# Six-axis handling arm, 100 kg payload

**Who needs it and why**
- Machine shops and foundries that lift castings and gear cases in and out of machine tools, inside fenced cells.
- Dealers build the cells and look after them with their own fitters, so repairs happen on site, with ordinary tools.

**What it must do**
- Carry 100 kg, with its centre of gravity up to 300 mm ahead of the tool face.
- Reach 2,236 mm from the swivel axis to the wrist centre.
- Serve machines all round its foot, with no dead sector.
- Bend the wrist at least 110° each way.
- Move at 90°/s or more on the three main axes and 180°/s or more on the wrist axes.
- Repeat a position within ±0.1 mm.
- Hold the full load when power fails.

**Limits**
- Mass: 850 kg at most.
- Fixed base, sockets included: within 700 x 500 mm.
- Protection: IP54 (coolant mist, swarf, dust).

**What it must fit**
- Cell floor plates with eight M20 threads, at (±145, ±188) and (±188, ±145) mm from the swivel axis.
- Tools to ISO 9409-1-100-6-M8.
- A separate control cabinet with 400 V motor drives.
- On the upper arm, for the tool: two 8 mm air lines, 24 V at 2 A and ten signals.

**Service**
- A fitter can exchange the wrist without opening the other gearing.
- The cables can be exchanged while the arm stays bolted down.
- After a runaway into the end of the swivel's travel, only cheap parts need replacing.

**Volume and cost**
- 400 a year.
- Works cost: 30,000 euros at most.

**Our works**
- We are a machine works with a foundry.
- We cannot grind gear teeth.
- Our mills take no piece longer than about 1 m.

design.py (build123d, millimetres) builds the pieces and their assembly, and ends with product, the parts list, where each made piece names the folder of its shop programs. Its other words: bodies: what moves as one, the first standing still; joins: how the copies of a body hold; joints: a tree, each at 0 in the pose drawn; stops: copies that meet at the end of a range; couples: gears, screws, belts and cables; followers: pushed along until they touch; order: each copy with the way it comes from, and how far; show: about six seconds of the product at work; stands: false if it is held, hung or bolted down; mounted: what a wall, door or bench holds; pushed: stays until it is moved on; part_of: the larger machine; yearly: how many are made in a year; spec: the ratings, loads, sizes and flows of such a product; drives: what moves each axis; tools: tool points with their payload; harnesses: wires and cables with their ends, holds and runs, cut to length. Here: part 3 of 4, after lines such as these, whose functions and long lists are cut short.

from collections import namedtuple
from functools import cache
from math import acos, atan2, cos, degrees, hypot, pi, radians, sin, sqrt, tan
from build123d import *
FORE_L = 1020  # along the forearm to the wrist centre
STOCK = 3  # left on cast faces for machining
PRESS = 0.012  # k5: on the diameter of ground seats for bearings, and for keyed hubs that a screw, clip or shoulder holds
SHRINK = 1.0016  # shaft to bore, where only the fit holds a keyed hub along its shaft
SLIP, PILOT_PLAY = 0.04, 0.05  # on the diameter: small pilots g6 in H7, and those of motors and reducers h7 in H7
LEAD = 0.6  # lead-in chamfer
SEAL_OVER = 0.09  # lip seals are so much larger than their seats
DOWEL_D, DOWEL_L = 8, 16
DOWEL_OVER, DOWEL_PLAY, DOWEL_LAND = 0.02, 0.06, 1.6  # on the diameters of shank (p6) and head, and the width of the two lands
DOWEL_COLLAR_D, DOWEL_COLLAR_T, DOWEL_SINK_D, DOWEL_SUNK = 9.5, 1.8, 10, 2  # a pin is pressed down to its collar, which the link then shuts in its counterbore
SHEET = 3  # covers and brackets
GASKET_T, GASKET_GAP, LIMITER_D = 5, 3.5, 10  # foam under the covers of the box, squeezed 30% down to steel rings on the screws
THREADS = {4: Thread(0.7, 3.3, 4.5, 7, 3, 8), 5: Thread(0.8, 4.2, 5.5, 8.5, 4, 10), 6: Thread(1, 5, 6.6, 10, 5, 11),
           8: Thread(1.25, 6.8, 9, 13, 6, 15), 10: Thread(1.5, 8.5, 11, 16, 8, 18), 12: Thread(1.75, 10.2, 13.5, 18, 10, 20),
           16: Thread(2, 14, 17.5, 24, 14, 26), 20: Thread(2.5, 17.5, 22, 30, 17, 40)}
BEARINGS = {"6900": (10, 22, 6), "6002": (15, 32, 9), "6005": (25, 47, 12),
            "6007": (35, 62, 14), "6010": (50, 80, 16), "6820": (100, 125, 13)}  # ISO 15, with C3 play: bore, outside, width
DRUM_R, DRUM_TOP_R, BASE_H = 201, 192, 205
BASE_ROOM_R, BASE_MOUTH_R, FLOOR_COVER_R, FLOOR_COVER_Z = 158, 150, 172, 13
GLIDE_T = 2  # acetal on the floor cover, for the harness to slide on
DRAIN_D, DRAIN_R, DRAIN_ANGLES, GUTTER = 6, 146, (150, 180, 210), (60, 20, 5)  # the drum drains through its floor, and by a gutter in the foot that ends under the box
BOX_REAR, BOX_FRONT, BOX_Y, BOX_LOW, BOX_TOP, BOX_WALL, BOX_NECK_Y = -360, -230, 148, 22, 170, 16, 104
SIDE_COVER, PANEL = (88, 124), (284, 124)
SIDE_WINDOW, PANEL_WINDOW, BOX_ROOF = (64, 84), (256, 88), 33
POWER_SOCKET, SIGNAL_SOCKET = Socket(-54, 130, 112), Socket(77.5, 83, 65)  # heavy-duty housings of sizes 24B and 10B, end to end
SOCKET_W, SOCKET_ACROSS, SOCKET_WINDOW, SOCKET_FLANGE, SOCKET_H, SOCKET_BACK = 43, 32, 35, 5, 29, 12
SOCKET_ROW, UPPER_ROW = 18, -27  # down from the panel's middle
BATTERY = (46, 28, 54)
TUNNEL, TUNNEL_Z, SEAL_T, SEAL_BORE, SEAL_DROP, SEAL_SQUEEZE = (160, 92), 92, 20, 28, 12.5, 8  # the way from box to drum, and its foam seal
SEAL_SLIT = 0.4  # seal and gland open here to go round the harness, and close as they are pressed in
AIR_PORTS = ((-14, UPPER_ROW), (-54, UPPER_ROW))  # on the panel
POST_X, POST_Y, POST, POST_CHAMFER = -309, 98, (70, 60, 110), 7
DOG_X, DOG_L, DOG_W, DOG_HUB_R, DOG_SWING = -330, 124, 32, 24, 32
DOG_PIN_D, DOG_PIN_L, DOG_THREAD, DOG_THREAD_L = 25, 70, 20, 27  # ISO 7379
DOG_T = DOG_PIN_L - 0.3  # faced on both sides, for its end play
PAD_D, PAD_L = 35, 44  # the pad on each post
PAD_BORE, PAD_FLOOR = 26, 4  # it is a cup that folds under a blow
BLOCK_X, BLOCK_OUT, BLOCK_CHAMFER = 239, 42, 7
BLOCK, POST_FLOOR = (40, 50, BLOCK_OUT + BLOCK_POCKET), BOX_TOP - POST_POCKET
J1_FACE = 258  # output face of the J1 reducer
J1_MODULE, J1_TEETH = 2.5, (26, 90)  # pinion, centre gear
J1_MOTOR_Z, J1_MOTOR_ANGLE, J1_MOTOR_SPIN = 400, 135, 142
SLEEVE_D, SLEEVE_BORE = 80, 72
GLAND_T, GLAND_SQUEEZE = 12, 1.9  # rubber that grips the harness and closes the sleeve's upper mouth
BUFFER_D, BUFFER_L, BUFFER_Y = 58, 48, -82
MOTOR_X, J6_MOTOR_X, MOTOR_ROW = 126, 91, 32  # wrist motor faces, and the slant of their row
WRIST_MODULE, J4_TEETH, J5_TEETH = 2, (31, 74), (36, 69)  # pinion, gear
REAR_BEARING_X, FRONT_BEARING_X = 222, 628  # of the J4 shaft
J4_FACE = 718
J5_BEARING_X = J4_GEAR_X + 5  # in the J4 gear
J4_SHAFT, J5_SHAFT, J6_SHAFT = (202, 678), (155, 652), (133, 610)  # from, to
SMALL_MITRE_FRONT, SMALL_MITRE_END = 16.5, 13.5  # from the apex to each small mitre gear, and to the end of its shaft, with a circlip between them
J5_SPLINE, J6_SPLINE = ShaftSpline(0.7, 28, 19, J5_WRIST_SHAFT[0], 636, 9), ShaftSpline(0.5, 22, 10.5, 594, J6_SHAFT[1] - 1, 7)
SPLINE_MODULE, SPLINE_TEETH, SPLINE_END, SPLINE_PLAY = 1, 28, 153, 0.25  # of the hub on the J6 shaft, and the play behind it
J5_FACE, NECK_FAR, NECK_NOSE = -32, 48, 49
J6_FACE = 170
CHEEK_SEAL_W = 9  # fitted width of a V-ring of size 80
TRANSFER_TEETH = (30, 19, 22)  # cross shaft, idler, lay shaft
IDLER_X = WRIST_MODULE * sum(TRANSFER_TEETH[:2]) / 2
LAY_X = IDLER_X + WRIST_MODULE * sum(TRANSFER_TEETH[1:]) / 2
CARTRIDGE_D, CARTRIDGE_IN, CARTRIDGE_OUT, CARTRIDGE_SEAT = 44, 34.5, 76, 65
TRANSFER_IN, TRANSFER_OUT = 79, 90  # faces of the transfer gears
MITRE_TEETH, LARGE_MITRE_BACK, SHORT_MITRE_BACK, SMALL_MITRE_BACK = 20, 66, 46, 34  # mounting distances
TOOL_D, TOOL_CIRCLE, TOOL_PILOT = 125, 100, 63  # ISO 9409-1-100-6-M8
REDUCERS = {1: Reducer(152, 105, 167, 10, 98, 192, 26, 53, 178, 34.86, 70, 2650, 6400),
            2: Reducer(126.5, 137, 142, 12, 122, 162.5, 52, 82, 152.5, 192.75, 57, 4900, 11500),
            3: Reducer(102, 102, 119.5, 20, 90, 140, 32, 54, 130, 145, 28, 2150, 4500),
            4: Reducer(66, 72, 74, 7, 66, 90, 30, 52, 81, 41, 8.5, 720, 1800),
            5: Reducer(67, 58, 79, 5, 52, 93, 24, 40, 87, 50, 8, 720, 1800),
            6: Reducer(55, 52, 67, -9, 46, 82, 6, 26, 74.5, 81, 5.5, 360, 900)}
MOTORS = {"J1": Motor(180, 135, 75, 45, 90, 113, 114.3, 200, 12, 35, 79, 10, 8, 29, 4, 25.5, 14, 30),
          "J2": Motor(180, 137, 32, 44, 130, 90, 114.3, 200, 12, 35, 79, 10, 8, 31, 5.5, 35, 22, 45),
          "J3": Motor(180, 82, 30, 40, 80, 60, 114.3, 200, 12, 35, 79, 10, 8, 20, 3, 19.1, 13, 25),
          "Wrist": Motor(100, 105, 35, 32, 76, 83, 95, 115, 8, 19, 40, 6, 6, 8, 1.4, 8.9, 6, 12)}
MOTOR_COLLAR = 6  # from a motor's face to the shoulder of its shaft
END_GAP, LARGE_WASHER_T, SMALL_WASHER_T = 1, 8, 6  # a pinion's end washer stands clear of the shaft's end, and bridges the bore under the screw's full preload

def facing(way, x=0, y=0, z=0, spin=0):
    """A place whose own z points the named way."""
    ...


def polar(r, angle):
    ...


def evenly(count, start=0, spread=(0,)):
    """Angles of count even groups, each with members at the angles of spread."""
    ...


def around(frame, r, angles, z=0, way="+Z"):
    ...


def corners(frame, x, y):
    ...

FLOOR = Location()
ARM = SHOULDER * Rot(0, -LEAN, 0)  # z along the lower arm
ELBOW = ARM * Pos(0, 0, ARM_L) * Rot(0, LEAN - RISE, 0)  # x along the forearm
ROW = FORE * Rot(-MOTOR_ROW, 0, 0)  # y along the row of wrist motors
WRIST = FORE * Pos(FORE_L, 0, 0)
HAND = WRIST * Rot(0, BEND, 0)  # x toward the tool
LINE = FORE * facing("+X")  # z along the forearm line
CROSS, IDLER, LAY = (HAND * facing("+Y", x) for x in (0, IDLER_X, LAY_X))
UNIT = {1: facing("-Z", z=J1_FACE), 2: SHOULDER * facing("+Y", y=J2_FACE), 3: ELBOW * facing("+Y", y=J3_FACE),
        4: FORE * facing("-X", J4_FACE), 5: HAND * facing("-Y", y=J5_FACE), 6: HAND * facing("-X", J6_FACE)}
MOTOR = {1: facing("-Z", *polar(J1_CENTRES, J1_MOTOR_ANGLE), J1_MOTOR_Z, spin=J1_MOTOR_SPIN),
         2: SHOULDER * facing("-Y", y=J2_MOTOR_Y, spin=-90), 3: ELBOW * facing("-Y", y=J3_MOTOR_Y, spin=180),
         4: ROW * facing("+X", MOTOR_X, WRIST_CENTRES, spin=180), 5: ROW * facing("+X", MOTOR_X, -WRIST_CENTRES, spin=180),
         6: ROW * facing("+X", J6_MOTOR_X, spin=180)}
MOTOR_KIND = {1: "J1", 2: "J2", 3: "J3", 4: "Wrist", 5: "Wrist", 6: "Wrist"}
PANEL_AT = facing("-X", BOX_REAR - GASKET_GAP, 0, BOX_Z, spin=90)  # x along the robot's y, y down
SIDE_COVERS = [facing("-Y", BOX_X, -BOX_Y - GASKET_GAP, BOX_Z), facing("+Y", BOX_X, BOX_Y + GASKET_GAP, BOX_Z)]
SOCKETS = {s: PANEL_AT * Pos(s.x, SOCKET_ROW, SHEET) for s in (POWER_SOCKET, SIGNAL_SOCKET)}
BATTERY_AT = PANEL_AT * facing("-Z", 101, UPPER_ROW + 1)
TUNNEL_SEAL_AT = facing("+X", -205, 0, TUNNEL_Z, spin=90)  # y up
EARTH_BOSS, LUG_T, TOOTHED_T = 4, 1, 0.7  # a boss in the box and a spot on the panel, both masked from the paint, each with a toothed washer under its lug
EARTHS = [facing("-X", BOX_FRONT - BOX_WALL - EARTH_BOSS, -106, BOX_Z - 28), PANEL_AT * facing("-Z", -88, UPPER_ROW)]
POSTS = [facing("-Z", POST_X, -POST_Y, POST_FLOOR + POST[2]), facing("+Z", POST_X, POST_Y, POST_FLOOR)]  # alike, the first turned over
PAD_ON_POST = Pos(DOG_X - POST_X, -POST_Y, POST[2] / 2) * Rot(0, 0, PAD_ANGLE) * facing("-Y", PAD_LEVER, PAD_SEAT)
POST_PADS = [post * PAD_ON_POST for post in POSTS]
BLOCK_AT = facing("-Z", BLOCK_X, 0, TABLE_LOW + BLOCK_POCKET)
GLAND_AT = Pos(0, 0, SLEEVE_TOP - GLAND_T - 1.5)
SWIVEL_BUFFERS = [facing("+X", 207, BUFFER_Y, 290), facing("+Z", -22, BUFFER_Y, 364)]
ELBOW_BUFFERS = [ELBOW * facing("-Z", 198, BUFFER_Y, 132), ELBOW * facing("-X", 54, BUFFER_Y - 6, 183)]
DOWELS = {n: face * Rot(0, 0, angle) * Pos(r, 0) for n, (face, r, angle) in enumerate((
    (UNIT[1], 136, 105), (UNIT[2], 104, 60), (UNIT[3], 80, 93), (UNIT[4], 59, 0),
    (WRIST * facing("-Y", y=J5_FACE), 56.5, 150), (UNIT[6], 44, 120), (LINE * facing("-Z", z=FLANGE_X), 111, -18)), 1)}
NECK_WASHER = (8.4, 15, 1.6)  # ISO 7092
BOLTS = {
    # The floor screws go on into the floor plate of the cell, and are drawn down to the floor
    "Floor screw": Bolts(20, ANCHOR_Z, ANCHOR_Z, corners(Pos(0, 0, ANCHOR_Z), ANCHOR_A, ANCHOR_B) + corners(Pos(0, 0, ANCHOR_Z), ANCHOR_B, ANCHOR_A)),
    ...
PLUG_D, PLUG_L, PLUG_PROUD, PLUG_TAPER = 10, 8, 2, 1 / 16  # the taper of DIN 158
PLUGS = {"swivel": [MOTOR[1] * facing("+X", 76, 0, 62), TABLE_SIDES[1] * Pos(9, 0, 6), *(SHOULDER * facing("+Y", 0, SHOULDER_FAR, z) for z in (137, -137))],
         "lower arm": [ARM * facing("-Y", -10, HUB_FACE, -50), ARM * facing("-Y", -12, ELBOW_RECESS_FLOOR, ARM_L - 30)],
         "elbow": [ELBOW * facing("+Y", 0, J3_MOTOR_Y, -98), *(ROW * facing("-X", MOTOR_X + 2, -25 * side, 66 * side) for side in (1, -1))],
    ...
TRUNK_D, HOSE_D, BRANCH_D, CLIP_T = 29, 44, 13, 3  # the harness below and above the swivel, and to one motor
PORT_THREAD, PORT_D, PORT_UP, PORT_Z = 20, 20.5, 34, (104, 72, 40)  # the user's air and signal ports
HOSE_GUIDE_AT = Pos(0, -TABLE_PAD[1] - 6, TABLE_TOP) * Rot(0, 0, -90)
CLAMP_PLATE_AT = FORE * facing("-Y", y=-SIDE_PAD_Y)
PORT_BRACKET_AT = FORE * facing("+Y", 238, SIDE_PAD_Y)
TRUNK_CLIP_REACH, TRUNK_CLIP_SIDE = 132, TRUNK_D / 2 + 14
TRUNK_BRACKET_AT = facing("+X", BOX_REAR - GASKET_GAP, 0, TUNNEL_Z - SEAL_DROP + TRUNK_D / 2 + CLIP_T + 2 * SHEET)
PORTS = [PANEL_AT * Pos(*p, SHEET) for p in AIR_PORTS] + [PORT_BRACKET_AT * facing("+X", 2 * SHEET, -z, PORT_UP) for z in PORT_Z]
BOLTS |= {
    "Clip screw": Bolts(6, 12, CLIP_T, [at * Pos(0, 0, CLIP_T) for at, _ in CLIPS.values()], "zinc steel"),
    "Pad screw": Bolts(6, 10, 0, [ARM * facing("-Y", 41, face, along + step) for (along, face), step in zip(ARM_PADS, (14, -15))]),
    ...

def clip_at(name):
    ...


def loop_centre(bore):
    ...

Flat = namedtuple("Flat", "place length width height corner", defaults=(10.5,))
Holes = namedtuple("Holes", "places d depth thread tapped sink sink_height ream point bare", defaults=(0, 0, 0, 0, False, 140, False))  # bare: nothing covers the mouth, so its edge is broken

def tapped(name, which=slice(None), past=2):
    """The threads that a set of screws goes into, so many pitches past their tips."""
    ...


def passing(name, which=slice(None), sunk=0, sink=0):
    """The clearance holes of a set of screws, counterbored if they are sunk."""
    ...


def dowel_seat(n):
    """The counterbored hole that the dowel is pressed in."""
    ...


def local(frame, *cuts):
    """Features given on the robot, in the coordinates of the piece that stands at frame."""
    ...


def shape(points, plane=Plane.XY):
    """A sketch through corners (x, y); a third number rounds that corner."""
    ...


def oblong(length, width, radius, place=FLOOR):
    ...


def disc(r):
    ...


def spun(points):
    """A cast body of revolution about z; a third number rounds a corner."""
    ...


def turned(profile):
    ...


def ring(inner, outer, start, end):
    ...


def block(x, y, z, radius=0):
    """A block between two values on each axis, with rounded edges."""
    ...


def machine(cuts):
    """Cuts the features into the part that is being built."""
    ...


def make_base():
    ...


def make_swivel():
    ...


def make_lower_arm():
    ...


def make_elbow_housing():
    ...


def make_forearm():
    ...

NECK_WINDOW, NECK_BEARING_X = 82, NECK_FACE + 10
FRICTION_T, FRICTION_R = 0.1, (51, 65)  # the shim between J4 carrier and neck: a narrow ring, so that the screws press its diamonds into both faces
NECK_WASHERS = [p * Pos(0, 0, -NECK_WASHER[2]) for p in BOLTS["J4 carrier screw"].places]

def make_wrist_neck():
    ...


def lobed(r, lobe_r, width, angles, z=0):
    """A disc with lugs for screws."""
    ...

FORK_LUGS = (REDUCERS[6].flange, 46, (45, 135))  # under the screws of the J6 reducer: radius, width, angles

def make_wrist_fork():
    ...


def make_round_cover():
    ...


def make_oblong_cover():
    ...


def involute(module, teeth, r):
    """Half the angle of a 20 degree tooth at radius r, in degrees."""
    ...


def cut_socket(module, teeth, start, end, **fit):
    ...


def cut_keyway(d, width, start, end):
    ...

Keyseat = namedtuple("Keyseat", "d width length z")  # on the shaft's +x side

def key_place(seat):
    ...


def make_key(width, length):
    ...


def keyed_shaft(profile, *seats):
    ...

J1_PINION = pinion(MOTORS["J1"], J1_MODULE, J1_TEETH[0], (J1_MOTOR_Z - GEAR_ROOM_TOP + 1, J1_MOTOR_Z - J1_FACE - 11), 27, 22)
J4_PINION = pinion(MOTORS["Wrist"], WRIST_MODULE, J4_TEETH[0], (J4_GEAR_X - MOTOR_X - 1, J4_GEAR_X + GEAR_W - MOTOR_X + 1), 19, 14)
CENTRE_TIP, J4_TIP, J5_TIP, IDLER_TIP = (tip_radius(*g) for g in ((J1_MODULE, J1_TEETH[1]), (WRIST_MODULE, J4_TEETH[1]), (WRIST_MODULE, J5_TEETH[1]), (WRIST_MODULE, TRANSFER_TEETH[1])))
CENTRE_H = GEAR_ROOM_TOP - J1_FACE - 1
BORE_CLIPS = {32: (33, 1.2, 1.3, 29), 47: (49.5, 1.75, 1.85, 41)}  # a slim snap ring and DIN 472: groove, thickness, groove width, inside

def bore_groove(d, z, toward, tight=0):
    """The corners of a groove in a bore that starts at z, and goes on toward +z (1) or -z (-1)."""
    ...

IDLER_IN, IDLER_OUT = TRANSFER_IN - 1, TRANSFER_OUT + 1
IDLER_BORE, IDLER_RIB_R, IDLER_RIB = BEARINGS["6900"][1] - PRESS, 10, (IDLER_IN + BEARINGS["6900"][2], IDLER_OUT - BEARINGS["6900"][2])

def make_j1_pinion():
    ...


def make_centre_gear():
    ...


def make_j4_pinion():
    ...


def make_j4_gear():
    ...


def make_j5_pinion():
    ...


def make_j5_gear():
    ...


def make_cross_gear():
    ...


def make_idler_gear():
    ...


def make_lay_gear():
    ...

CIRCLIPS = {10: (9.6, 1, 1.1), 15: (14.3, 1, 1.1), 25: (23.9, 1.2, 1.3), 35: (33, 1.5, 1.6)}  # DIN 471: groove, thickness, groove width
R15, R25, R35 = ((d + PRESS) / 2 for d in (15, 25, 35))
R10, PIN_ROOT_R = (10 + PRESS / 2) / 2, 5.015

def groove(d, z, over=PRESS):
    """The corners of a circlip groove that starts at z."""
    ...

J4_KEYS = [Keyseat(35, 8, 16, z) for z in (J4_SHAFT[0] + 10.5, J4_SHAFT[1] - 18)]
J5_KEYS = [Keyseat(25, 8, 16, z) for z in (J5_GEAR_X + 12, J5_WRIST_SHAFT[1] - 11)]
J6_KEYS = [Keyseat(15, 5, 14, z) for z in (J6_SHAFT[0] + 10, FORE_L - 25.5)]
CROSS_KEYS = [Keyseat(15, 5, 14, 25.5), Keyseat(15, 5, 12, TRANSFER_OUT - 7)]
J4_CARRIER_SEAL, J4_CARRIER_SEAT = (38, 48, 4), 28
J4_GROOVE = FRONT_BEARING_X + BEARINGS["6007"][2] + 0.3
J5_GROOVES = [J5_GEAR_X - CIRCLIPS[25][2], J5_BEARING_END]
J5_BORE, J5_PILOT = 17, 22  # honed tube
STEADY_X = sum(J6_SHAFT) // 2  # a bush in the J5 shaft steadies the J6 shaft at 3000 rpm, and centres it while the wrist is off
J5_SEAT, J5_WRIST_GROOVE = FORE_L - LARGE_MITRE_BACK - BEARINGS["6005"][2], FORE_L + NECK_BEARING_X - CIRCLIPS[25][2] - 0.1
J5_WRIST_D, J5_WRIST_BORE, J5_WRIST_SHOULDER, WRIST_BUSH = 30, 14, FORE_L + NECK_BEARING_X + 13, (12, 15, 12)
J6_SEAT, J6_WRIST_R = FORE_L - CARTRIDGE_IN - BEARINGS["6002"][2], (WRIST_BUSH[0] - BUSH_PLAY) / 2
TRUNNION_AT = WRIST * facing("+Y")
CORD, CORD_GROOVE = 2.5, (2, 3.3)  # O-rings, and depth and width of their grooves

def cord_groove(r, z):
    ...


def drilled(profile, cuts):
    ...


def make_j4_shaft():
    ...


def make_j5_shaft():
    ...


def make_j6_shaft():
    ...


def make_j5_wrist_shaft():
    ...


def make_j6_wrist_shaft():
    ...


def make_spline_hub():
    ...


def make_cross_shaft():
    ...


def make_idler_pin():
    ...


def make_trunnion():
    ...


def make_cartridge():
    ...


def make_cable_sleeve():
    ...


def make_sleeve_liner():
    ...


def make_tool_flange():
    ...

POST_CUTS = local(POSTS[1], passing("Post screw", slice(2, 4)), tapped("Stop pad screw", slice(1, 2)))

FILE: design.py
STOP_PAD = [(0, 0), (PAD_D / 2, 0, LEAD), (PAD_D / 2, PAD_L, 0.3), (PAD_BORE / 2, PAD_L, 0.3), (PAD_BORE / 2, PAD_FLOOR), (0, PAD_FLOOR)]
STOP_PAD_CUTS = local(POST_PADS[0], passing("Stop pad screw", slice(1)))
BLOCK_CUTS = local(BLOCK_AT, passing("Block screw", sunk=12.5))
DOG_CUTS = [*(Flat(facing(side, (DOG_L - DOG_HUB_R) / 2, 0, z), DOG_L + DOG_HUB_R + 26, 2 * DOG_HUB_R + 20, STOCK) for side, z in (("-Z", 0), ("+Z", DOG_T))),
            Holes([Pos(0, 0, DOG_T)], DOG_PIN_D, DOG_T + 1, ream=True)]


def make_stop_post():
    with BuildPart() as post:
        Box(*POST, align=(Align.CENTER, Align.CENTER, Align.MIN))
        chamfer(post.edges().filter_by(Axis.Z), POST_CHAMFER)
        split(bisect_by=Plane(PAD_ON_POST), keep=Keep.BOTTOM)
        machine(POST_CUTS)
    return post.part


@cache
def make_stop_pad():
    return drilled(STOP_PAD, STOP_PAD_CUTS)


def make_stop_block():
    with BuildPart() as stop:
        Box(*BLOCK, align=(Align.CENTER, Align.CENTER, Align.MIN))
        chamfer(stop.edges().filter_by(Axis.Z), BLOCK_CHAMFER)
        machine(BLOCK_CUTS)
    return stop.part


def dog_casting():
    with BuildPart() as dog:
        with BuildSketch(Plane.XY.offset(-STOCK)) as plan:
            Circle(DOG_HUB_R)
            with Locations((DOG_L / 2, 0)):
                RectangleRounded(DOG_L, DOG_W, 4)
            fillet(plan.vertices().filter_by_position(Axis.X, 5, 30), 10)
        extrude(amount=DOG_T + 2 * STOCK, taper=1)
    return dog.part


def make_stop_dog():
    with BuildPart() as dog:
        add(dog_casting())
        machine(DOG_CUTS)
    return dog.part


# ================================================================ sheet
def bolt_holes(name, frame, which=slice(None)):
    b = BOLTS[name]
    return [(*tuple((frame.inverse() * p).position)[:2], THREADS[b.size].clear) for p in b.places[which]]


def plate(sketch, holes, thickness=SHEET):
    with BuildPart() as sheet:
        extrude(sketch, thickness, dir=(0, 0, 1))
        for x, y, d in holes:
            with Locations((x, y, thickness)):
                Hole(d / 2)
    return sheet.part


Bracket = namedtuple("Bracket", "foot leg angle span foot_holes leg_holes")  # the foot lies at x < 0, the bend starts at x = 0
BEND_R = 3
HOSE_GUIDE = Bracket(30, 26, 50, (-48, 48), bolt_holes("Hose guide screw", HOSE_GUIDE_AT), [(16, 0, 9)])
PORT_BRACKET = Bracket(66, 54, 90, (-122, 68), bolt_holes("Bracket screw", PORT_BRACKET_AT, slice(2, 4)) + bolt_holes("Clip screw", PORT_BRACKET_AT, clip_at("ports")),
                       [(PORT_UP - BEND_R - SHEET, -z, PORT_D) for z in PORT_Z])
TRUNK_BRACKET = Bracket(22, TRUNK_CLIP_REACH + 6, 90, (10, 72), bolt_holes("Trunk bracket screw", TRUNK_BRACKET_AT), [(TRUNK_CLIP_REACH - BEND_R - SHEET, TRUNK_CLIP_SIDE, THREADS[6].clear)])


def bent(b):
    centre = Pos(0, 0, BEND_R + SHEET)
    with BuildPart() as sheet:
        add(plate(shape([(-b.foot, b.span[0], 5), (0, b.span[0]), (0, b.span[1]), (-b.foot, b.span[1], 5)]), b.foot_holes))
        revolve(sheet.faces().sort_by(Axis.X)[-1], Axis(centre.position, (0, -1, 0)), b.angle)
        add(centre * Rot(0, -b.angle, 0) * centre.inverse() * plate(shape([(0, b.span[0]), (b.leg, b.span[0], 3), (b.leg, b.span[1], 3), (0, b.span[1])]), b.leg_holes))
    return sheet.part


def make_hose_guide():
    return bent(HOSE_GUIDE)


def make_port_bracket():
    return bent(PORT_BRACKET)


def make_trunk_bracket():
    return bent(TRUNK_BRACKET)


def make_clamp_plate():
    holes = bolt_holes("Bracket screw", CLAMP_PLATE_AT, slice(2)) + bolt_holes("Clip screw", CLAMP_PLATE_AT, clip_at("elbow")) + [(182, 21, THREADS[6].clear)]
    return plate(shape([(104, -30, 8), (230, -34, 5), (230, 34, 5), (168, 34, 5), (160, 4, 10), (104, 4, 8)]), holes)


FLOOR_HOLES = bolt_holes("Floor cover screw", FLOOR) + [(*polar(DRAIN_R, a), DRAIN_D) for a in DRAIN_ANGLES]


def make_floor_cover():
    return plate(disc(FLOOR_COVER_R), FLOOR_HOLES)


def make_glide_sheet():
    return plate(disc(FLOOR_COVER_R), FLOOR_HOLES, GLIDE_T)


@cache
def make_side_cover():
    return plate(oblong(*SIDE_COVER, 4), bolt_holes("Side cover screw", SIDE_COVERS[0], slice(4)))


def make_connector_panel():
    holes = [h for name in ("Panel screw", "Socket screw", "Battery screw", "Trunk bracket screw") for h in bolt_holes(name, PANEL_AT)] + bolt_holes("Earth screw", PANEL_AT, slice(1, 2))
    return plate(oblong(*PANEL, 4) - [oblong(s.window, SOCKET_WINDOW, 3, Pos(s.x, SOCKET_ROW)) for s in SOCKETS], holes + [(*p, PORT_D) for p in AIR_PORTS])


def gasket(cover, window, holes):
    return plate(oblong(*cover, 4) - oblong(*window, 12), [(x, y, LIMITER_D) for x, y, _ in holes], GASKET_T)


@cache
def make_side_gasket():
    return gasket(SIDE_COVER, SIDE_WINDOW, bolt_holes("Side cover screw", SIDE_COVERS[0], slice(4)))


def make_panel_gasket():
    return gasket(PANEL, PANEL_WINDOW, bolt_holes("Panel screw", PANEL_AT))


def slit_seal(sketch, drop, thickness):
    with BuildPart() as seal:
        add(plate(sketch, [(0, -drop, SEAL_BORE)], thickness))
        add(block((-SEAL_SLIT / 2, SEAL_SLIT / 2), (-TUNNEL[1], -drop), (0, thickness)), mode=Mode.SUBTRACT)
    return seal.part


def make_tunnel_seal():
    return slit_seal(oblong(*(side + 2 * SEAL_SQUEEZE for side in TUNNEL), 12 + SEAL_SQUEEZE), SEAL_DROP, SEAL_T)


def make_sleeve_gland():
    return slit_seal(disc(SLEEVE_BORE / 2 + GLAND_SQUEEZE), 0, GLAND_T)


def make_large_end_washer():
    return plate(disc(21), [(0, 0, THREADS[8].clear)], LARGE_WASHER_T)


@cache
def make_small_end_washer():
    return plate(disc(13), [(0, 0, THREADS[6].clear)], SMALL_WASHER_T)


# ================================================================ bought: reducers
RING_CORDS = {n: [r.back + 6] for n, r in REDUCERS.items()} | {1: [REDUCERS[1].back + 6, REDUCERS[1].end - 4], 5: [REDUCERS[5].front - 6, REDUCERS[5].back + 6]}
SUN_KEY, J5_INPUT_KEY, J6_INPUT_KEY = Keyseat(100, 12, 24, -CENTRE_H / 2), Keyseat(25, 8, 16, 4), Keyseat(15, 5, 14, 54.5)
J6_APEX = J6_FACE - LAY_X  # of the last mitre pair, from the output face
# The inputs of J5 and J6 run in a bearing on each side of the sun gear, against opposed shoulders in the carrier: where these bearings start.
J5_NEAR, J5_FAR, J6_NEAR, J6_FAR = SHORT_MITRE_BACK + J5_FACE, 45, J6_APEX - CARTRIDGE_IN - BEARINGS["6002"][2], 9


def make_reducer_ring(n):
    """The pin ring, with the outer races of the two main bearings."""
    r = REDUCERS[n]
    pilot, bore = r.ring - PILOT_PLAY / 2, r.carrier + 0.05
    lip = [(bore, 1), (TOOL_D / 2 + 0.6, 1), (TOOL_D / 2 + 0.6, r.start)] if n == 6 else [(bore, r.start)]
    with BuildPart() as case:
        add(turned([(pilot, r.start, 1), *(p for z in RING_CORDS[n] for p in cord_groove(pilot, z)), (pilot, r.end, 1), (bore, r.end),
                    (bore, r.end - 8), (bore + 3, r.end - 8), (bore + 3, r.front), (bore, r.front), *lip]))
        if n in (1, 6):
            plan = lobed(172, r.flange, 38, evenly(16)[:8], r.front) if n == 1 else lobed(73, *FORK_LUGS, r.front)
            extrude(plan - Pos(0, 0, r.front) * disc(pilot - 1), r.back - r.front, dir=(0, 0, 1))
        else:
            add(turned([(pilot - 1, r.front), (r.flange, r.front, LEAD), (r.flange, r.back), (pilot - 1, r.back)]))
        machine(local(UNIT[n], passing("Round cover screw" if n == 5 else f"J{n} ring screw")))
        if n == 1:  # drain port
            machine(local(UNIT[n], Holes(PLUGS["base"], 6, DRUM_R - r.carrier - 4)))
    return case.part


def make_reducer_carrier(n):
    """The output carrier, with its cranks, discs and the inner races."""
    r = REDUCERS[n]
    bore = {1: [(40, 39), (56, 39), (56, 13), (62.5, 13), (62.5, 0)], 2: [(28, 74), (16, 74), (16, 0)], 3: [(28, 38), (16, 38), (16, 0)], 4: [(25, 37), (20, 37), (20, J4_CARRIER_SEAT), (J4_CARRIER_SEAL[1] / 2, J4_CARRIER_SEAT), (J4_CARRIER_SEAL[1] / 2, 0, LEAD)],
            5: [(16, J5_FAR), (14, J5_FAR), (14, J5_NEAR + 16), (21, J5_NEAR + 16), (21, J5_NEAR + 12), (23.5, J5_NEAR + 12), (23.5, 9), (37, 9), (37, -4),
                ((NECK_WINDOW - SLIP) / 2, -4, LEAD), ((NECK_WINDOW - SLIP) / 2, 0)],
            6: [(16, J6_NEAR), (14, J6_NEAR), (14, 20), (9.5, 20), (9.5, J6_FAR + 6), (11, J6_FAR + 6), (11, 5), (33, 5), (33, 0)]}[n]
    cuts = {1: [passing("J1 carrier screw"), tapped("Sleeve screw")], 2: [tapped("J2 carrier screw")], 3: [tapped("J3 carrier screw"), tapped("J3 small carrier screw")],
            4: [tapped("J4 carrier screw")], 5: [passing("J5 carrier screw", sunk=12)], 6: [tapped("Tool flange screw")]}[n] + [dowel_seat(n)]
    if n == 5:  # grease passes along the cranks into the neck
        cuts.append(Holes(around(UNIT[n], 31, evenly(3), r.length), 8, r.length - 8))
    pilot = r.carrier - PILOT_PLAY / 2
    race = [(pilot, r.front + 0.05), (r.carrier + 3, r.front + 0.05), (r.carrier + 3, r.end - 8.05), (pilot, r.end - 8.05)]
    return drilled([(pilot, 0, LEAD), *race, (pilot, r.length, 1), (bore[0][0], r.length), *bore], local(UNIT[n], *cuts))

def make_reducer_input(n):
    """The input gear that comes with the reducer; its teeth are left plain."""
    if n == 1:
        return keyed_shaft([(42, -CENTRE_H - 13), (50 + PRESS, -CENTRE_H - 13, 1), (50 + PRESS, 13), (54, 13), (55, 38), (42, 38)], SUN_KEY)
    if n == 5:
        return keyed_shaft([(0, -6), (12.5, -6, LEAD), (12.5, J5_NEAR), (R25, J5_NEAR), (R25, J5_NEAR + 12), (15, J5_NEAR + 12), (15, J5_NEAR + 15), (13, J5_NEAR + 15), (13, J5_FAR - 2),
                            (9.5, J5_FAR - 2), (9.5, J5_FAR), (R15, J5_FAR), *groove(15, J5_FAR + 9), (R15, J5_FAR + 12, LEAD), (0, J5_FAR + 12)], J5_INPUT_KEY)
    if n == 6:
        return keyed_shaft([(0, J6_FAR - 3), (R10, J6_FAR - 3, LEAD), *groove(10, J6_FAR - CIRCLIPS[10][2], PRESS / 2), (R10, J6_FAR + 6), (6.5, J6_FAR + 6), (6.5, 22),
                            (13, 22), (13, J6_NEAR - 2), (10, J6_NEAR - 2), (10, J6_NEAR), (R15, J6_NEAR), *groove(15, J6_APEX - SMALL_MITRE_FRONT),
                            (R15, J6_APEX - SMALL_MITRE_END, LEAD), (0, J6_APEX - SMALL_MITRE_END)], J6_INPUT_KEY)
    with BuildPart() as sun:
        if n == 4:
            add(turned([(14, 20), (19, 20), (19, 38), (24, 38), (24, 70), (R35 / SHRINK, 70, LEAD), (R35 / SHRINK, 39.5), (14, 39.5)]))
            cut_keyway(35, 8, 39.5, 70)
        else:
            add(turned([(17.5, 8, LEAD), (27, 8, 1), (27, 85), (15, 85), (15, 109), (4.5, 109), (4.5, 79), (17.5, 79)]))
            cut_keyway(35, 10, 8, 79)
    return sun.part


# ================================================================ bought: servo motors
def motor_key(m):
    return Keyseat(m.shaft, m.key, 56 if m.shaft > 30 else 25, m.reach / 2 + 4)


def power_socket(m):
    """The mouth of the power socket, z out of it."""
    return facing("+X", m.side / 2 + (36 if m.side > 100 else 14), 0, -m.socket)


def encoder_socket(m):
    return facing("+X", m.cap / 2 + 10, 0, -m.stator - m.brake - m.encoder / 2)


def motor_section(m, z, fluted=True):
    with BuildSketch(Plane.XY.offset(z)) as section:
        Rectangle(m.side, m.side)
        chamfer(section.vertices(), m.side * 0.075)
        if fluted and m is MOTORS["J3"]:  # a round frame with ribs at its corners
            add(lobed(m.side / 2 - 2, m.side * 0.58, 58, (45, 135)), mode=Mode.INTERSECT)
        if fluted:  # room for the screws
            with GridLocations(m.side, m.side, 2, 2):
                RectangleRounded(m.side * 0.37, m.side * 0.37, m.side * 0.08, mode=Mode.SUBTRACT)
    return section.sketch


@cache
def make_motor_stator(kind):
    m, screws = MOTORS[kind], BOLTS["Wrist motor screw" if kind == "Wrist" else "Motor screw"]
    shaft, gap = m.shaft / 2 + 0.05, m.side * 0.28
    with BuildPart() as stator:
        extrude(motor_section(m, 0, False), -screws.grip)
        extrude(motor_section(m, 0), -m.stator)
        add(turned([(0, 0), ((m.pilot - PILOT_PLAY) / 2, 0), ((m.pilot - PILOT_PLAY) / 2, 4, LEAD), (0, 4)]))
        add(power_socket(m) * ring(0, 15 if m.side > 100 else 11, -40, 0))
        add(block((0, m.side * 0.58), (-m.side / 8 - 2, m.side / 8 + 2), (-m.socket - 20, 20 - m.socket), 2))
        add(spun([(0, 5), (shaft, 5), (shaft, -20), (gap, -20), (gap, 12 - m.stator), (shaft, 12 - m.stator), (shaft, -m.stator), (0, -m.stator)]), mode=Mode.SUBTRACT)
        machine([Holes(around(FLOOR, m.circle / 2, evenly(4, 45), -screws.grip, "-Z"), THREADS[m.screw].clear, screws.grip + 1)])
    return stator.part


@cache
def make_motor_rotor(kind):
    m = MOTORS[kind]
    r, core, back, t = m.shaft / 2, m.side * 0.28 - 0.5, -m.stator - m.brake, m.thread / 2
    return keyed_shaft([(0, back - 12), (5, back - 12), (5, -m.stator - 12), (core, -m.stator - 12), (core, -m.stator - 6), (r, -m.stator - 6), (r, 12.05 - m.stator), (core, 12.05 - m.stator),
                        (core, -20.05), (r, -20.05), (r, 4.2), (r + 4, 4.2), (r + 4, MOTOR_COLLAR), (r, MOTOR_COLLAR), (r, m.reach, LEAD), (t, m.reach), (t, m.reach - 20), (0, m.reach - 20)], motor_key(m))


@cache
def make_motor_brake(kind):
    m = MOTORS[kind]
    with BuildPart() as brake:
        extrude(motor_section(m, -m.stator), -m.brake)
        chamfer(brake.faces().sort_by(Axis.Z)[0].edges(), 2)
        add([ring(0, m.side * 0.28, -m.stator - 12.3, 0), ring(0, 5.5, -m.stator - m.brake, 0)], mode=Mode.SUBTRACT)
    return brake.part


@cache
def make_motor_encoder(kind):
    m = MOTORS[kind]
    back = -m.stator - m.brake
    with BuildPart() as encoder:
        extrude(oblong(m.cap, m.cap, 8 if kind == "J2" else m.cap * 0.4, Pos(0, 0, back)), -m.encoder)
        fillet(encoder.faces().sort_by(Axis.Z)[0].edges(), 3)
        add(encoder_socket(m) * ring(0, 8, -14, 0))
        add(ring(0, 5.05, back - 13, back), mode=Mode.SUBTRACT)
    return encoder.part


PLUG_ELBOW = (62, 30)  # from the socket's mouth to the bend, and on to the cable


@cache
def make_power_plug():
    with BuildPart() as plug:
        add(turned([(15, -14), (20, -14, 1), (20, 8, 1), (17, 8), (17, 30), (19, 30), (19, 44), (16, 44), (16, PLUG_ELBOW[0] + 16, 7), (0, PLUG_ELBOW[0] + 16), (0, 0), (15, 0)]))
        add(facing("+Y", z=PLUG_ELBOW[0]) * ring(0, 12, 0, PLUG_ELBOW[1]))
    return plug.part


# ================================================================ bought: standard parts
@cache
def make_screw(size, length):
    t = THREADS[size]
    with BuildPart() as screw:
        add(turned([(0, -length), (size / 2, -length, 0.5), (size / 2, 0), (t.head / 2, 0), (t.head / 2, size, size / 11), (0, size)]))
        with BuildSketch(Plane.XY.offset(size)):
            RegularPolygon(t.key / 2, 6, major_radius=False)
        extrude(amount=-0.55 * size, mode=Mode.SUBTRACT)
    return screw.part


@cache
def make_grease_plug():
    tip = PLUG_PROUD - PLUG_L
    with BuildPart() as plug:
        add(turned([(0, tip), ((PLUG_D + tip * PLUG_TAPER) / 2, tip, LEAD), ((PLUG_D + PLUG_PROUD * PLUG_TAPER) / 2, PLUG_PROUD), (0, PLUG_PROUD)]))
        with BuildSketch(Plane.XY.offset(PLUG_PROUD)):
            RegularPolygon(2.5, 6, major_radius=False)
        extrude(amount=-4, mode=Mode.SUBTRACT)
    return plug.part


def make_dog_pin():
    r, top = (DOG_PIN_D - 0.06) / 2, DOG_PIN_L
    with BuildPart() as pin:
        add(turned([(0, -DOG_THREAD_L), (DOG_THREAD / 2, -DOG_THREAD_L, 1), (DOG_THREAD / 2, 0), (r, 0), (r, top), (18, top), (18, top + 16, 1), (0, top + 16)]))
        with BuildSketch(Plane.XY.offset(top + 16)):
            RegularPolygon(6, 6, major_radius=False)
        extrude(amount=-10, mode=Mode.SUBTRACT)
    return pin.part


@cache
def make_bearing_ring(name, outer):
    d, outside, width = BEARINGS[name]
    split = d / 2 + 0.16 * (outside - d)
    return turned([(split + 0.05, 0), (outside / 2, 0, 0.3), (outside / 2, width, 0.3), (split + 0.05, width)]) if outer else ring(d / 2, split, 0, width)


@cache
def make_mitre_gear(module, back):
    """Case-hardened stock gears of 20 teeth, whose hubs the supplier finishes to order; the apex of the pitch cone is the origin."""
    cone = module * MITRE_TEETH / sqrt(2)
    face, front, bore, key = (9, 25, 25, 8) if module == 3 else (8, SMALL_MITRE_FRONT, 15, 5)
    inner, pitch, rise = 1 - face / cone, module * MITRE_TEETH / 2, module / sqrt(2)
    toe = [(2 * pitch * inner - front, front), ((pitch + rise) * inner, (pitch - rise) * inner), (pitch + rise, pitch - rise)]
    if module == 2:
        hub = [(16.5, 23.5), (14, 23.5), (14, back, 1.5), (bore / 2, back, 0.4), (bore / 2, front)]
    else:
        r, seat, floor = bore / 2 / SHRINK, (BEARINGS["6002"][1] - PRESS) / 2, FORE_L - J6_SEAT
        hub = [(25, 35), (25, 37), (21.5, 40.5), (21.5, back - 0.5, 2.5), (r, back - 0.5, LEAD)]
        holder = [(r, floor + 1.5), (14, floor + 1.5), (14, floor), (seat, floor), *bore_groove(32, CARTRIDGE_IN, -1, PRESS), (seat, front, LEAD)]
        hub += holder if back == LARGE_MITRE_BACK else [(r, front)]  # the long one holds the bearing of the J6 wrist shaft
    virtual, flank = MITRE_TEETH * sqrt(2), []
    for height in (-1.25, -0.8, -0.3, 0.2, 0.7, 1.3):  # up the tooth, in modules
        r = cone + height * module
        up, across = polar(r, 180 / virtual - involute(module, virtual, r))
        flank.append((pitch + (up - cone) / sqrt(2), across + 0.04, pitch - (up - cone) / sqrt(2)))
    section = flank + [(x, -y, z) for x, y, z in reversed(flank)]
    with BuildPart() as gap:
        loft([Face(Wire.make_polygon([Vector(p) * f for p in section])) for f in (inner - 0.06, 1.05)], ruled=True)
    with BuildPart() as mitre:
        add(turned(toe + hub))
        with PolarLocations(0, MITRE_TEETH, 180 / MITRE_TEETH):
            add(gap.part, mode=Mode.SUBTRACT)
        cut_keyway(bore, key, 0, LARGE_MITRE_BACK)
    return mitre.part


def make_bush(shaft, seat, length):
    inner, outer = (shaft + SLIP) / 2, (seat + SLIP) / 2
    return turned([(inner, 0, 0.3), (outer, 0, 0.3), (outer, length, 0.3), (inner, length, 0.3)])


def make_coupling():
    m, pitch = MOTORS["Wrist"], SPLINE_MODULE * SPLINE_TEETH / 2
    start, middle = J6_MOTOR_X + MOTOR_COLLAR + 1, J6_SHAFT[0] - SPLINE_PLAY
    with BuildPart() as coupling:
        add(turned([(m.shaft / 2, start, LEAD), (21, start, 1), (21, SPLINE_END, 1), (pitch + 2, SPLINE_END), (pitch - 0.5, SPLINE_END - 2.5), (pitch - 0.5, middle), (m.shaft / 2, middle)]))
        cut_keyway(m.shaft, m.key, start, middle)
        cut_socket(SPLINE_MODULE, SPLINE_TEETH, middle, SPLINE_END, play=SLIP)
    return coupling.part


@cache
def make_circlip(d):
    with BuildPart() as clip:
        add(ring(CIRCLIPS[d][0] / 2, d * 0.57 + 1, 0, CIRCLIPS[d][1]))
        add(block((-d, 0), (-1, 1), (-1, 2)), mode=Mode.SUBTRACT)
    return clip.part


def make_bore_clip(d):
    floor, thickness, _, inside = BORE_CLIPS[d]
    with BuildPart() as clip:
        add(ring(inside / 2, floor / 2, 0, thickness))
        add(block((-d, 0), (-d / 8, d / 8), (0, thickness)), mode=Mode.SUBTRACT)
    return clip.part


@cache
def make_o_ring(r):
    """For a groove in a pilot of radius r."""
    with BuildPart() as cord:
        Torus(r - CORD_GROOVE[0] + CORD / 2, CORD / 2)
    return cord.part


def make_lip_seal(d, outside, width=7):
    r, rim, wall = d / 2, (outside + SEAL_OVER) / 2, min(2, (outside - d) / 8)
    return spun([(r + wall / 2, 0), (rim, 0), (rim, width), (rim - wall, width), (rim - wall, wall), (r + 1.5 * wall, wall),
                 (r + wall, width - wall / 2), (r - 0.15 * wall, width - wall)])


def make_v_ring():
    lip = CHEEK_SEAL_W + 0.3
    return spun([(39.1, 0), (45, 0), (45, 5), (48, lip), (46, lip), (42, 6), (39.1, 6)])


@cache
def make_buffer(d, length, stud):
    return spun([(0, -1.5 * stud), (stud / 2, -1.5 * stud), (stud / 2, 0), (d / 2, 0), (d / 2, length, d / 10), (0, length)])


@cache
def make_clip(bore):
    """A rubber-lined P-clip; its screw stands on the origin and its loop runs along y."""
    centre = loop_centre(bore)
    with BuildPart() as clip:
        add(centre * ring(0, bore / 2 + CLIP_T, -9, 9))
        add(block((centre.position.X, 8), (-9, 9), (0, CLIP_T)))
        add([centre * ring(0, bore / 2, -10, 10), ring(0, 3.3, 0, CLIP_T)], mode=Mode.SUBTRACT)
    return clip.part


def make_panel_socket(s):
    """It stands on its own gasket outside the panel; the stirrup that locks the hood swings down along its lower side."""
    half = s.pitch / 2 - 5
    with BuildPart() as socket:
        add(block((-half - 1.2, half + 1.2), (-4, SOCKET_W / 2 + 12), (13, 23)))
        add(block((-half, half), (-4, SOCKET_W / 2 + 6), (13, 23)), mode=Mode.SUBTRACT)
        extrude(oblong(s.pitch + 10, SOCKET_W, 4), SOCKET_FLANGE)
        extrude(oblong(2 * half, SOCKET_W, 4), SOCKET_H)
        extrude(oblong(s.window - 1, SOCKET_WINDOW - 1, 3), -SOCKET_BACK)
        extrude(oblong(2 * half - 8, SOCKET_W - 8, 2, Pos(0, 0, 12)), SOCKET_H, mode=Mode.SUBTRACT)
        add(block((18, 22), (SOCKET_W / 2 - 7, SOCKET_W / 2 - 3), (12, 26)))  # key
        machine([Holes(corners(Pos(0, 0, SOCKET_FLANGE), s.pitch / 2, SOCKET_ACROSS / 2), THREADS[4].clear, SOCKET_FLANGE + 1)])
    return socket.part


@cache
def make_bulkhead(bore):
    """A fitting or socket through a sheet; its collar lies on z = 0."""
    with BuildPart() as fitting:
        with BuildSketch():
            RegularPolygon(PORT_D / 2 + 2, 6, major_radius=False)
        extrude(amount=5)
        add(turned([(0, -18), (PORT_THREAD / 2, -18, 1), (PORT_THREAD / 2, 14, 1), (0, 14)]))
        add(ring(0, bore / 2, -18 if bore < 13 else 4, 14), mode=Mode.SUBTRACT)
    return fitting.part


@cache
def make_nut(size, across, height):
    with BuildPart() as nut:
        with BuildSketch():
            RegularPolygon(across / 2, 6, major_radius=False)
            Circle(size / 2, mode=Mode.SUBTRACT)
        extrude(amount=height)
    return nut.part


@cache
def make_dowel():
    """A round shank, a collar, and below it a head that is relieved toward x and bears on two lands."""
    head, shank, half = (DOWEL_D - DOWEL_PLAY) / 2, (DOWEL_D + DOWEL_OVER) / 2, DOWEL_LAND / 2
    tip = half + sqrt(head ** 2 - half ** 2) * tan(radians(30))
    flank = tip - DOWEL_D * tan(radians(30))
    collar, seat = DOWEL_COLLAR_D / 2, DOWEL_L / 2 + DOWEL_SUNK
    neck = seat - DOWEL_COLLAR_T
    with BuildPart() as pin:
        add(turned([(0, 0), (head, 0, LEAD), (head, neck), (collar, neck), (collar, seat), (shank, seat), (shank, DOWEL_L, LEAD), (0, DOWEL_L)]))
        for side in (-1, 1):
            relief = shape([(side * x, y) for x, y in ((tip, 0), (flank, -DOWEL_D), (DOWEL_D, 0), (flank, DOWEL_D))])
            extrude(relief, neck, dir=(0, 0, 1), mode=Mode.SUBTRACT)
    return pin.part


def make_friction_shim():
    pin = (UNIT[4].inverse() * DOWELS[4]).position
    return plate(disc(FRICTION_R[1]) - disc(FRICTION_R[0]), bolt_holes("J4 carrier screw", UNIT[4]) + [(pin.X, pin.Y, DOWEL_D + 1)], FRICTION_T)


def make_battery_pack():
    with BuildPart() as pack:
        extrude(oblong(*BATTERY[:2], 5), BATTERY[2])
        machine(local(BATTERY_AT, tapped("Battery screw")))
    return pack.part


# ================================================================ where the turning parts stand
def point(frame, x=0, y=0, z=0):
    return list((frame * Pos(x, y, z)).position)


def way(frame, x=0, y=0, z=1):
    return list((Vector(point(frame, x, y, z)) - frame.position).normalized())


def rim(frame, touch):
    """The angle on a gear at which its mate touches it, and the way that its rim runs there."""
    p = (frame.inverse() * Pos(*touch)).position
    return degrees(atan2(p.Y, p.X)), Vector(way(frame, -p.Y, p.X, 0))


def meshed(frame, teeth, mate, mate_teeth, touch):
    """The frame turned until its gear has a gap for the mate's tooth."""
    (own, runs), (other, mate_runs) = rim(frame, touch), rim(mate, touch)
    return frame * Rot(0, 0, own + (180 - other * mate_teeth * round(runs.dot(mate_runs))) / teeth)


CENTRE_AT = Pos(0, 0, J1_FACE)
J4_INPUT_AT = LINE * facing("-Z", z=J4_FACE)
J5_LINE = meshed(LINE, MITRE_TEETH, UNIT[5], MITRE_TEETH, point(WRIST, -30, -30))
LAY_AT = meshed(LAY, MITRE_TEETH, UNIT[6], MITRE_TEETH, point(HAND, LAY_X + 20, 20))
IDLER_AT = meshed(IDLER, TRANSFER_TEETH[1], LAY_AT, TRANSFER_TEETH[2], point(HAND, IDLER_X + TRANSFER_TEETH[1]))
CROSS_AT = meshed(CROSS, TRANSFER_TEETH[0], IDLER_AT, TRANSFER_TEETH[1], point(HAND, TRANSFER_TEETH[0]))
J6_LINE = meshed(LINE, MITRE_TEETH, CROSS_AT, MITRE_TEETH, point(WRIST, -20, 20))
ROTOR = {1: meshed(MOTOR[1], J1_TEETH[0], CENTRE_AT, J1_TEETH[1], (*polar(CENTRE_TIP, J1_MOTOR_ANGLE), 0)), 2: MOTOR[2], 3: MOTOR[3],
         4: meshed(MOTOR[4], J4_TEETH[0], LINE, J4_TEETH[1], point(ROW, 0, J4_TIP)),
         5: meshed(MOTOR[5], J5_TEETH[0], J5_LINE, J5_TEETH[1], point(ROW, 0, -J5_TIP)), 6: J6_LINE * Pos(0, 0, J6_MOTOR_X)}
LARGE_MITRES = [J5_LINE * facing("-Z", z=FORE_L), UNIT[5] * Pos(0, 0, J5_FACE)]
SMALL_MITRES = [J6_LINE * facing("-Z", z=FORE_L), CROSS_AT, LAY_AT, UNIT[6] * facing("-Z", z=J6_APEX)]
POWER_PLUGS = [MOTOR[n] * power_socket(MOTORS[MOTOR_KIND[n]]) * Rot(0, 0, spin) for n, spin in ((1, 0), (2, 180), (3, 180))]
# Each bearing: its place, the copy in its bore, the copy round it.
BEARING_SEATS = {
    "6820": [(UNIT[1], "J1 reducer input-1", "J1 reducer carrier-1"), (CENTRE_AT * Pos(0, 0, CENTRE_H), "J1 reducer input-1", "Swivel-1")],
    "6007": [(LINE * Pos(0, 0, z), "J4 shaft-1", "Forearm-1") for z in (REAR_BEARING_X, FRONT_BEARING_X)],
    "6005": [(LINE * Pos(0, 0, J5_BEARING_X), "J5 shaft-1", "J4 gear-1"), (WRIST * facing("+X", NECK_BEARING_X), "J5 wrist shaft-1", "Wrist neck-1"),
             (LARGE_MITRES[0] * Pos(0, 0, LARGE_MITRE_BACK), "J5 wrist shaft-1", "Wrist neck-1"),
             (UNIT[5] * Pos(0, 0, J5_NEAR), "J5 reducer input-1", "J5 reducer carrier-1")],
    "6002": [(at * Pos(0, 0, z), shaft, holder) for at, shaft, holder in ((CROSS, "Cross shaft-1", "Trunnion-1"), (LAY, "Cross shaft-2", "Cartridge-1")) for z in (CARTRIDGE_IN, CARTRIDGE_OUT - 9)]
    + [(UNIT[6] * Pos(0, 0, J6_NEAR), "J6 reducer input-1", "J6 reducer carrier-1"), (UNIT[5] * Pos(0, 0, J5_FAR), "J5 reducer input-1", "J5 reducer carrier-1"),
       (LINE * Pos(0, 0, J6_SEAT), "J6 wrist shaft-1", "Large mitre gear-1")],
    "6010": [(CROSS * Pos(0, 0, CARTRIDGE_OUT - 16), "Trunnion-1", "Wrist fork-1")],
    "6900": [(IDLER * Pos(0, 0, z), "Idler pin-1", "Idler gear-1") for z in (IDLER_IN, IDLER_RIB[1])] + [(UNIT[6] * Pos(0, 0, J6_FAR), "J6 reducer input-1", "J6 reducer carrier-1")],
}


def screws(name):
    b = BOLTS[name]
    return [p * make_screw(b.size, b.length) for p in b.places]


def nuts(name, across, height):
    b = BOLTS[name]
    return [p * facing("-Z", z=-b.grip) * make_nut(b.size, across, height) for p in b.places]


def keys(*seats):
    return [frame * key_place(s) * make_key(s.width, s.length) for frame, s in seats]


def rings(name, outer):
    return [place * make_bearing_ring(name, outer) for place, *_ in BEARING_SEATS[name]]


def cords(n):
    return [UNIT[n] * Pos(0, 0, z) * make_o_ring(REDUCERS[n].ring) for z in RING_CORDS[n]]


if __name__ == "__main__":
    post = make_stop_post()
    assembly = Compound(children=[
        FLOOR * make_base(),  # Base-1
        Pos(0, 0, FLOOR_COVER_Z - GLIDE_T - SHEET) * make_floor_cover(),  # Floor cover-1
        Pos(0, 0, FLOOR_COVER_Z - GLIDE_T) * make_glide_sheet(),  # Glide sheet-1
        *[at * make_side_cover() for at in SIDE_COVERS],  # Side cover
        PANEL_AT * make_connector_panel(),  # Connector panel-1
        *[at * Pos(0, 0, -GASKET_T) * make_side_gasket() for at in SIDE_COVERS],  # Side gasket
        PANEL_AT * Pos(0, 0, -GASKET_T) * make_panel_gasket(),  # Panel gasket-1
        *[at * Pos(0, 0, -SHEET) * ring(3.2, LIMITER_D / 2, -GASKET_GAP, 0) for name in ("Side cover screw", "Panel screw") for at in BOLTS[name].places],  # Spacer ring
        SOCKETS[POWER_SOCKET] * make_panel_socket(POWER_SOCKET),  # Panel socket-1
        SOCKETS[SIGNAL_SOCKET] * make_panel_socket(SIGNAL_SOCKET),  # Signal socket-1
        *nuts("Socket screw", 7, 3.2),  # Socket nut
        TRUNK_BRACKET_AT * make_trunk_bracket(),  # Trunk bracket-1
        *nuts("Trunk bracket screw", 10, 5.2),  # Panel nut
        EARTHS[1] * facing("-Z", z=-SHEET) * make_nut(6, 10, 5.2),  # Panel nut-3
        *[at * ring(3.2, 5.5, 0, TOOTHED_T) for at in EARTHS],  # Toothed washer
        TUNNEL_SEAL_AT * make_tunnel_seal(),  # Tunnel seal-1
        BATTERY_AT * make_battery_pack(),  # Battery pack-1
        *[at * make_bulkhead(5.5) for at in PORTS[:4]],  # Air fitting
        PORTS[4] * make_bulkhead(14),  # Tool socket-1
        *[at * facing("-Z", z=-SHEET) * make_nut(PORT_THREAD, 24, 5) for at in PORTS],  # Bulkhead nut
        *[at * post for at in POSTS],  # Stop post
        *[at * make_stop_pad() for at in POST_PADS],  # Stop pad
        Pos(DOG_X, 0, BOX_TOP + 0.1) * make_stop_dog(),  # Stop dog-1
        Pos(DOG_X, 0, BOX_TOP) * make_dog_pin(),  # Dog pin-1
        *[at * Pos(0, 0, -3) * ring(10.5, 18.5, 0, 3) for at in BOLTS["Floor screw"].places],  # Floor washer
        FLOOR * make_swivel(),  # Swivel-1
        BLOCK_AT * make_stop_block(),  # Stop block-1
        UNIT[1] * make_cable_sleeve(),  # Cable sleeve-1
        UNIT[1] * make_sleeve_liner(),  # Sleeve liner-1
        GLAND_AT * make_sleeve_gland(),  # Sleeve gland-1
        CENTRE_AT * make_centre_gear(),  # Centre gear-1
        ROTOR[1] * make_j1_pinion(),  # J1 pinion-1
        ROTOR[1] * Pos(0, 0, J1_PINION.bore[2]) * make_large_end_washer(),  # Large end washer-1
        HOSE_GUIDE_AT * make_hose_guide(),  # Hose guide-1
        *[at * make_buffer(BUFFER_D, BUFFER_L, 10) for at in SWIVEL_BUFFERS + ELBOW_BUFFERS],  # Buffer
        ARM * make_lower_arm(),  # Lower arm-1
        ELBOW * make_elbow_housing(),  # Elbow housing-1
        CLAMP_PLATE_AT * make_clamp_plate(),  # Clamp plate-1
        PORT_BRACKET_AT * make_port_bracket(),  # Port bracket-1
        LINE * make_forearm(),  # Forearm-1
        ROTOR[4] * make_j4_pinion(),  # J4 pinion-1
        ROTOR[5] * make_j5_pinion(),  # J5 pinion-1
        *[ROTOR[n] * Pos(0, 0, J4_PINION.bore[2]) * make_small_end_washer() for n in (4, 5)],  # Small end washer
        LINE * make_j4_gear(),  # J4 gear-1
        J5_LINE * make_j5_gear(),  # J5 gear-1
        J6_LINE * make_coupling(),  # Coupling-1
        LINE * make_j4_shaft(),  # J4 shaft-1
        J5_LINE * make_j5_shaft(),  # J5 shaft-1
        J6_LINE * make_j6_shaft(),  # J6 shaft-1
        J5_LINE * make_j5_wrist_shaft(),  # J5 wrist shaft-1
        J6_LINE * make_j6_wrist_shaft(),  # J6 wrist shaft-1
        LINE * Pos(0, 0, J5_SPLINE.start) * make_bush(*WRIST_BUSH),  # Wrist bush-1
        J6_LINE * make_spline_hub(),  # Spline hub-1
        LINE * Pos(0, 0, STEADY_X) * make_bush(15, J5_BORE, 15),  # Steady bush-1
        WRIST * make_wrist_neck(),  # Wrist neck-1
        UNIT[4] * Pos(0, 0, -FRICTION_T) * make_friction_shim(),  # Friction shim-1
        *[at * ring(NECK_WASHER[0] / 2, NECK_WASHER[1] / 2, 0, NECK_WASHER[2]) for at in NECK_WASHERS],  # Neck washer
        HAND * make_wrist_fork(),  # Wrist fork-1
        UNIT[5] * make_round_cover(),  # Round cover-1
        HAND * make_oblong_cover(),  # Oblong cover-1
        TRUNNION_AT * make_trunnion(),  # Trunnion-1
        LAY * make_cartridge(),  # Cartridge-1
        *[at * make_cross_shaft() for at in (CROSS_AT, LAY_AT)],  # Cross shaft
        CROSS_AT * make_cross_gear(),  # Cross gear-1
        IDLER_AT * make_idler_gear(),  # Idler gear-1
        LAY_AT * make_lay_gear(),  # Lay gear-1
        IDLER * make_idler_pin(),  # Idler pin-1
        LARGE_MITRES[0] * make_mitre_gear(3, LARGE_MITRE_BACK),  # Large mitre gear-1
        LARGE_MITRES[1] * make_mitre_gear(3, SHORT_MITRE_BACK),  # Short mitre gear-1
        *[at * make_mitre_gear(2, SMALL_MITRE_BACK) for at in SMALL_MITRES],  # Small mitre gear
        UNIT[6] * make_tool_flange(),  # Tool flange-1
        *[at * Pos(0, 0, -DOWEL_L / 2) * make_dowel() for at in DOWELS.values()],  # Dowel
        UNIT[1] * make_reducer_ring(1),  # J1 reducer ring-1
        UNIT[1] * make_reducer_carrier(1),  # J1 reducer carrier-1
        UNIT[1] * make_reducer_input(1),  # J1 reducer input-1
        *cords(1),  # J1 O-ring
        UNIT[2] * make_reducer_ring(2),  # J2 reducer ring-1
        UNIT[2] * make_reducer_carrier(2),  # J2 reducer carrier-1
        ROTOR[2] * make_reducer_input(2),  # J2 reducer input-1
        *cords(2),  # J2 O-ring
        UNIT[3] * make_reducer_ring(3),  # J3 reducer ring-1
        UNIT[3] * make_reducer_carrier(3),  # J3 reducer carrier-1
        ROTOR[3] * make_reducer_input(3),  # J3 reducer input-1
        *cords(3),  # J3 O-ring
        UNIT[4] * make_reducer_ring(4),  # J4 reducer ring-1
        UNIT[4] * make_reducer_carrier(4),  # J4 reducer carrier-1
        J4_INPUT_AT * make_reducer_input(4),  # J4 reducer input-1
        *cords(4),  # J4 O-ring
        UNIT[5] * make_reducer_ring(5),  # J5 reducer ring-1
        UNIT[5] * make_reducer_carrier(5),  # J5 reducer carrier-1
        UNIT[5] * make_reducer_input(5),  # J5 reducer input-1
        *cords(5),  # J5 O-ring
        UNIT[6] * make_reducer_ring(6),  # J6 reducer ring-1
        UNIT[6] * make_reducer_carrier(6),  # J6 reducer carrier-1
        UNIT[6] * make_reducer_input(6),  # J6 reducer input-1
        *cords(6),  # J6 O-ring
        MOTOR[1] * make_motor_stator("J1"),  # J1 motor stator-1
        ROTOR[1] * make_motor_rotor("J1"),  # J1 motor rotor-1
        MOTOR[1] * make_motor_brake("J1"),  # J1 motor brake-1
        MOTOR[1] * make_motor_encoder("J1"),  # J1 motor encoder-1
        MOTOR[2] * make_motor_stator("J2"),  # J2 motor stator-1
        ROTOR[2] * make_motor_rotor("J2"),  # J2 motor rotor-1
        MOTOR[2] * make_motor_brake("J2"),  # J2 motor brake-1
        MOTOR[2] * make_motor_encoder("J2"),  # J2 motor encoder-1
        MOTOR[3] * make_motor_stator("J3"),  # J3 motor stator-1
        ROTOR[3] * make_motor_rotor("J3"),  # J3 motor rotor-1
        MOTOR[3] * make_motor_brake("J3"),  # J3 motor brake-1
        MOTOR[3] * make_motor_encoder("J3"),  # J3 motor encoder-1
        *rings("6900", False),  # Bearing 6900 inner
        *rings("6900", True),  # Bearing 6900 outer
        *rings("6002", False),  # Bearing 6002 inner
        *rings("6002", True),  # Bearing 6002 outer
        *rings("6005", False),  # Bearing 6005 inner

        *rings("6005", True),  # Bearing 6005 outer
        *rings("6007", False),  # Bearing 6007 inner
        *rings("6007", True),  # Bearing 6007 outer
        *rings("6010", False),  # Bearing 6010 inner
        *rings("6010", True),  # Bearing 6010 outer
        *rings("6820", False),  # Bearing 6820 inner
        *rings("6820", True),  # Bearing 6820 outer
        *[MOTOR[n] * make_motor_stator("Wrist") for n in (4, 5, 6)],  # Wrist motor stator
        *[ROTOR[n] * make_motor_rotor("Wrist") for n in (4, 5, 6)],  # Wrist motor rotor
        *[MOTOR[n] * make_motor_brake("Wrist") for n in (4, 5, 6)],  # Wrist motor brake
        *[MOTOR[n] * make_motor_encoder("Wrist") for n in (4, 5, 6)],  # Wrist motor encoder
        *[at * make_power_plug() for at in POWER_PLUGS],  # Power plug
        *keys((UNIT[1], SUN_KEY)),  # Key 12
        *keys(*((ROTOR[n], motor_key(MOTORS["J1"])) for n in (1, 2, 3))),  # Key 10
        *keys(*((LINE, s) for s in J4_KEYS), *((J5_LINE, s) for s in J5_KEYS), (UNIT[5], J5_INPUT_KEY)),  # Key 8
        *keys(*((ROTOR[n], motor_key(MOTORS["Wrist"])) for n in (4, 5, 6))),  # Key 6
        *keys((J6_LINE, J6_KEYS[1]), (CROSS_AT, CROSS_KEYS[0]), (LAY_AT, CROSS_KEYS[0]), (UNIT[6], J6_INPUT_KEY), (J6_LINE, J6_KEYS[0])),  # Key 5
        *keys((CROSS_AT, CROSS_KEYS[1]), (LAY_AT, CROSS_KEYS[1])),  # Short key
        *[LINE * Pos(0, 0, z + 0.1) * make_circlip(25) for z in (J5_GROOVES[0], J5_WRIST_GROOVE, J5_GROOVES[1])],  # Circlip 25
        LINE * Pos(0, 0, J4_GROOVE + 0.1) * make_circlip(35),  # Circlip 35-1
        LINE * facing("-Z", z=J5_BEARING_X) * make_bore_clip(47),  # Circlip 47-1
        LINE * Pos(0, 0, FORE_L - CARTRIDGE_IN) * make_bore_clip(32),  # Snap ring-1
        *[at * Pos(0, 0, TRANSFER_OUT) * make_circlip(15) for at in (CROSS_AT, LAY_AT)],  # Circlip 15
        UNIT[5] * Pos(0, 0, J5_FAR + BEARINGS["6002"][2]) * make_circlip(15),  # Circlip 15-3
        J6_LINE * Pos(0, 0, FORE_L - SMALL_MITRE_FRONT) * make_circlip(15),  # Circlip 15-4
        *[at * facing("-Z", z=SMALL_MITRE_FRONT) * make_circlip(15) for at in SMALL_MITRES[1:]],  # Circlip 15
        IDLER * Pos(0, 0, IDLER_OUT) * make_circlip(10),  # Circlip 10-1
        UNIT[6] * facing("-Z", z=J6_FAR) * make_circlip(10),  # Circlip 10-2
        *[at * ring(12.6, 16, -0.5, 0) for at in (LINE * Pos(0, 0, J5_BEARING_X), LARGE_MITRES[0] * Pos(0, 0, LARGE_MITRE_BACK), UNIT[5] * Pos(0, 0, J5_NEAR))],  # Shim 25
        *[at * Pos(0, 0, SMALL_MITRE_BACK) * ring(7.6, 10, 0, 0.5) for at in SMALL_MITRES[1:]],  # Shim 15
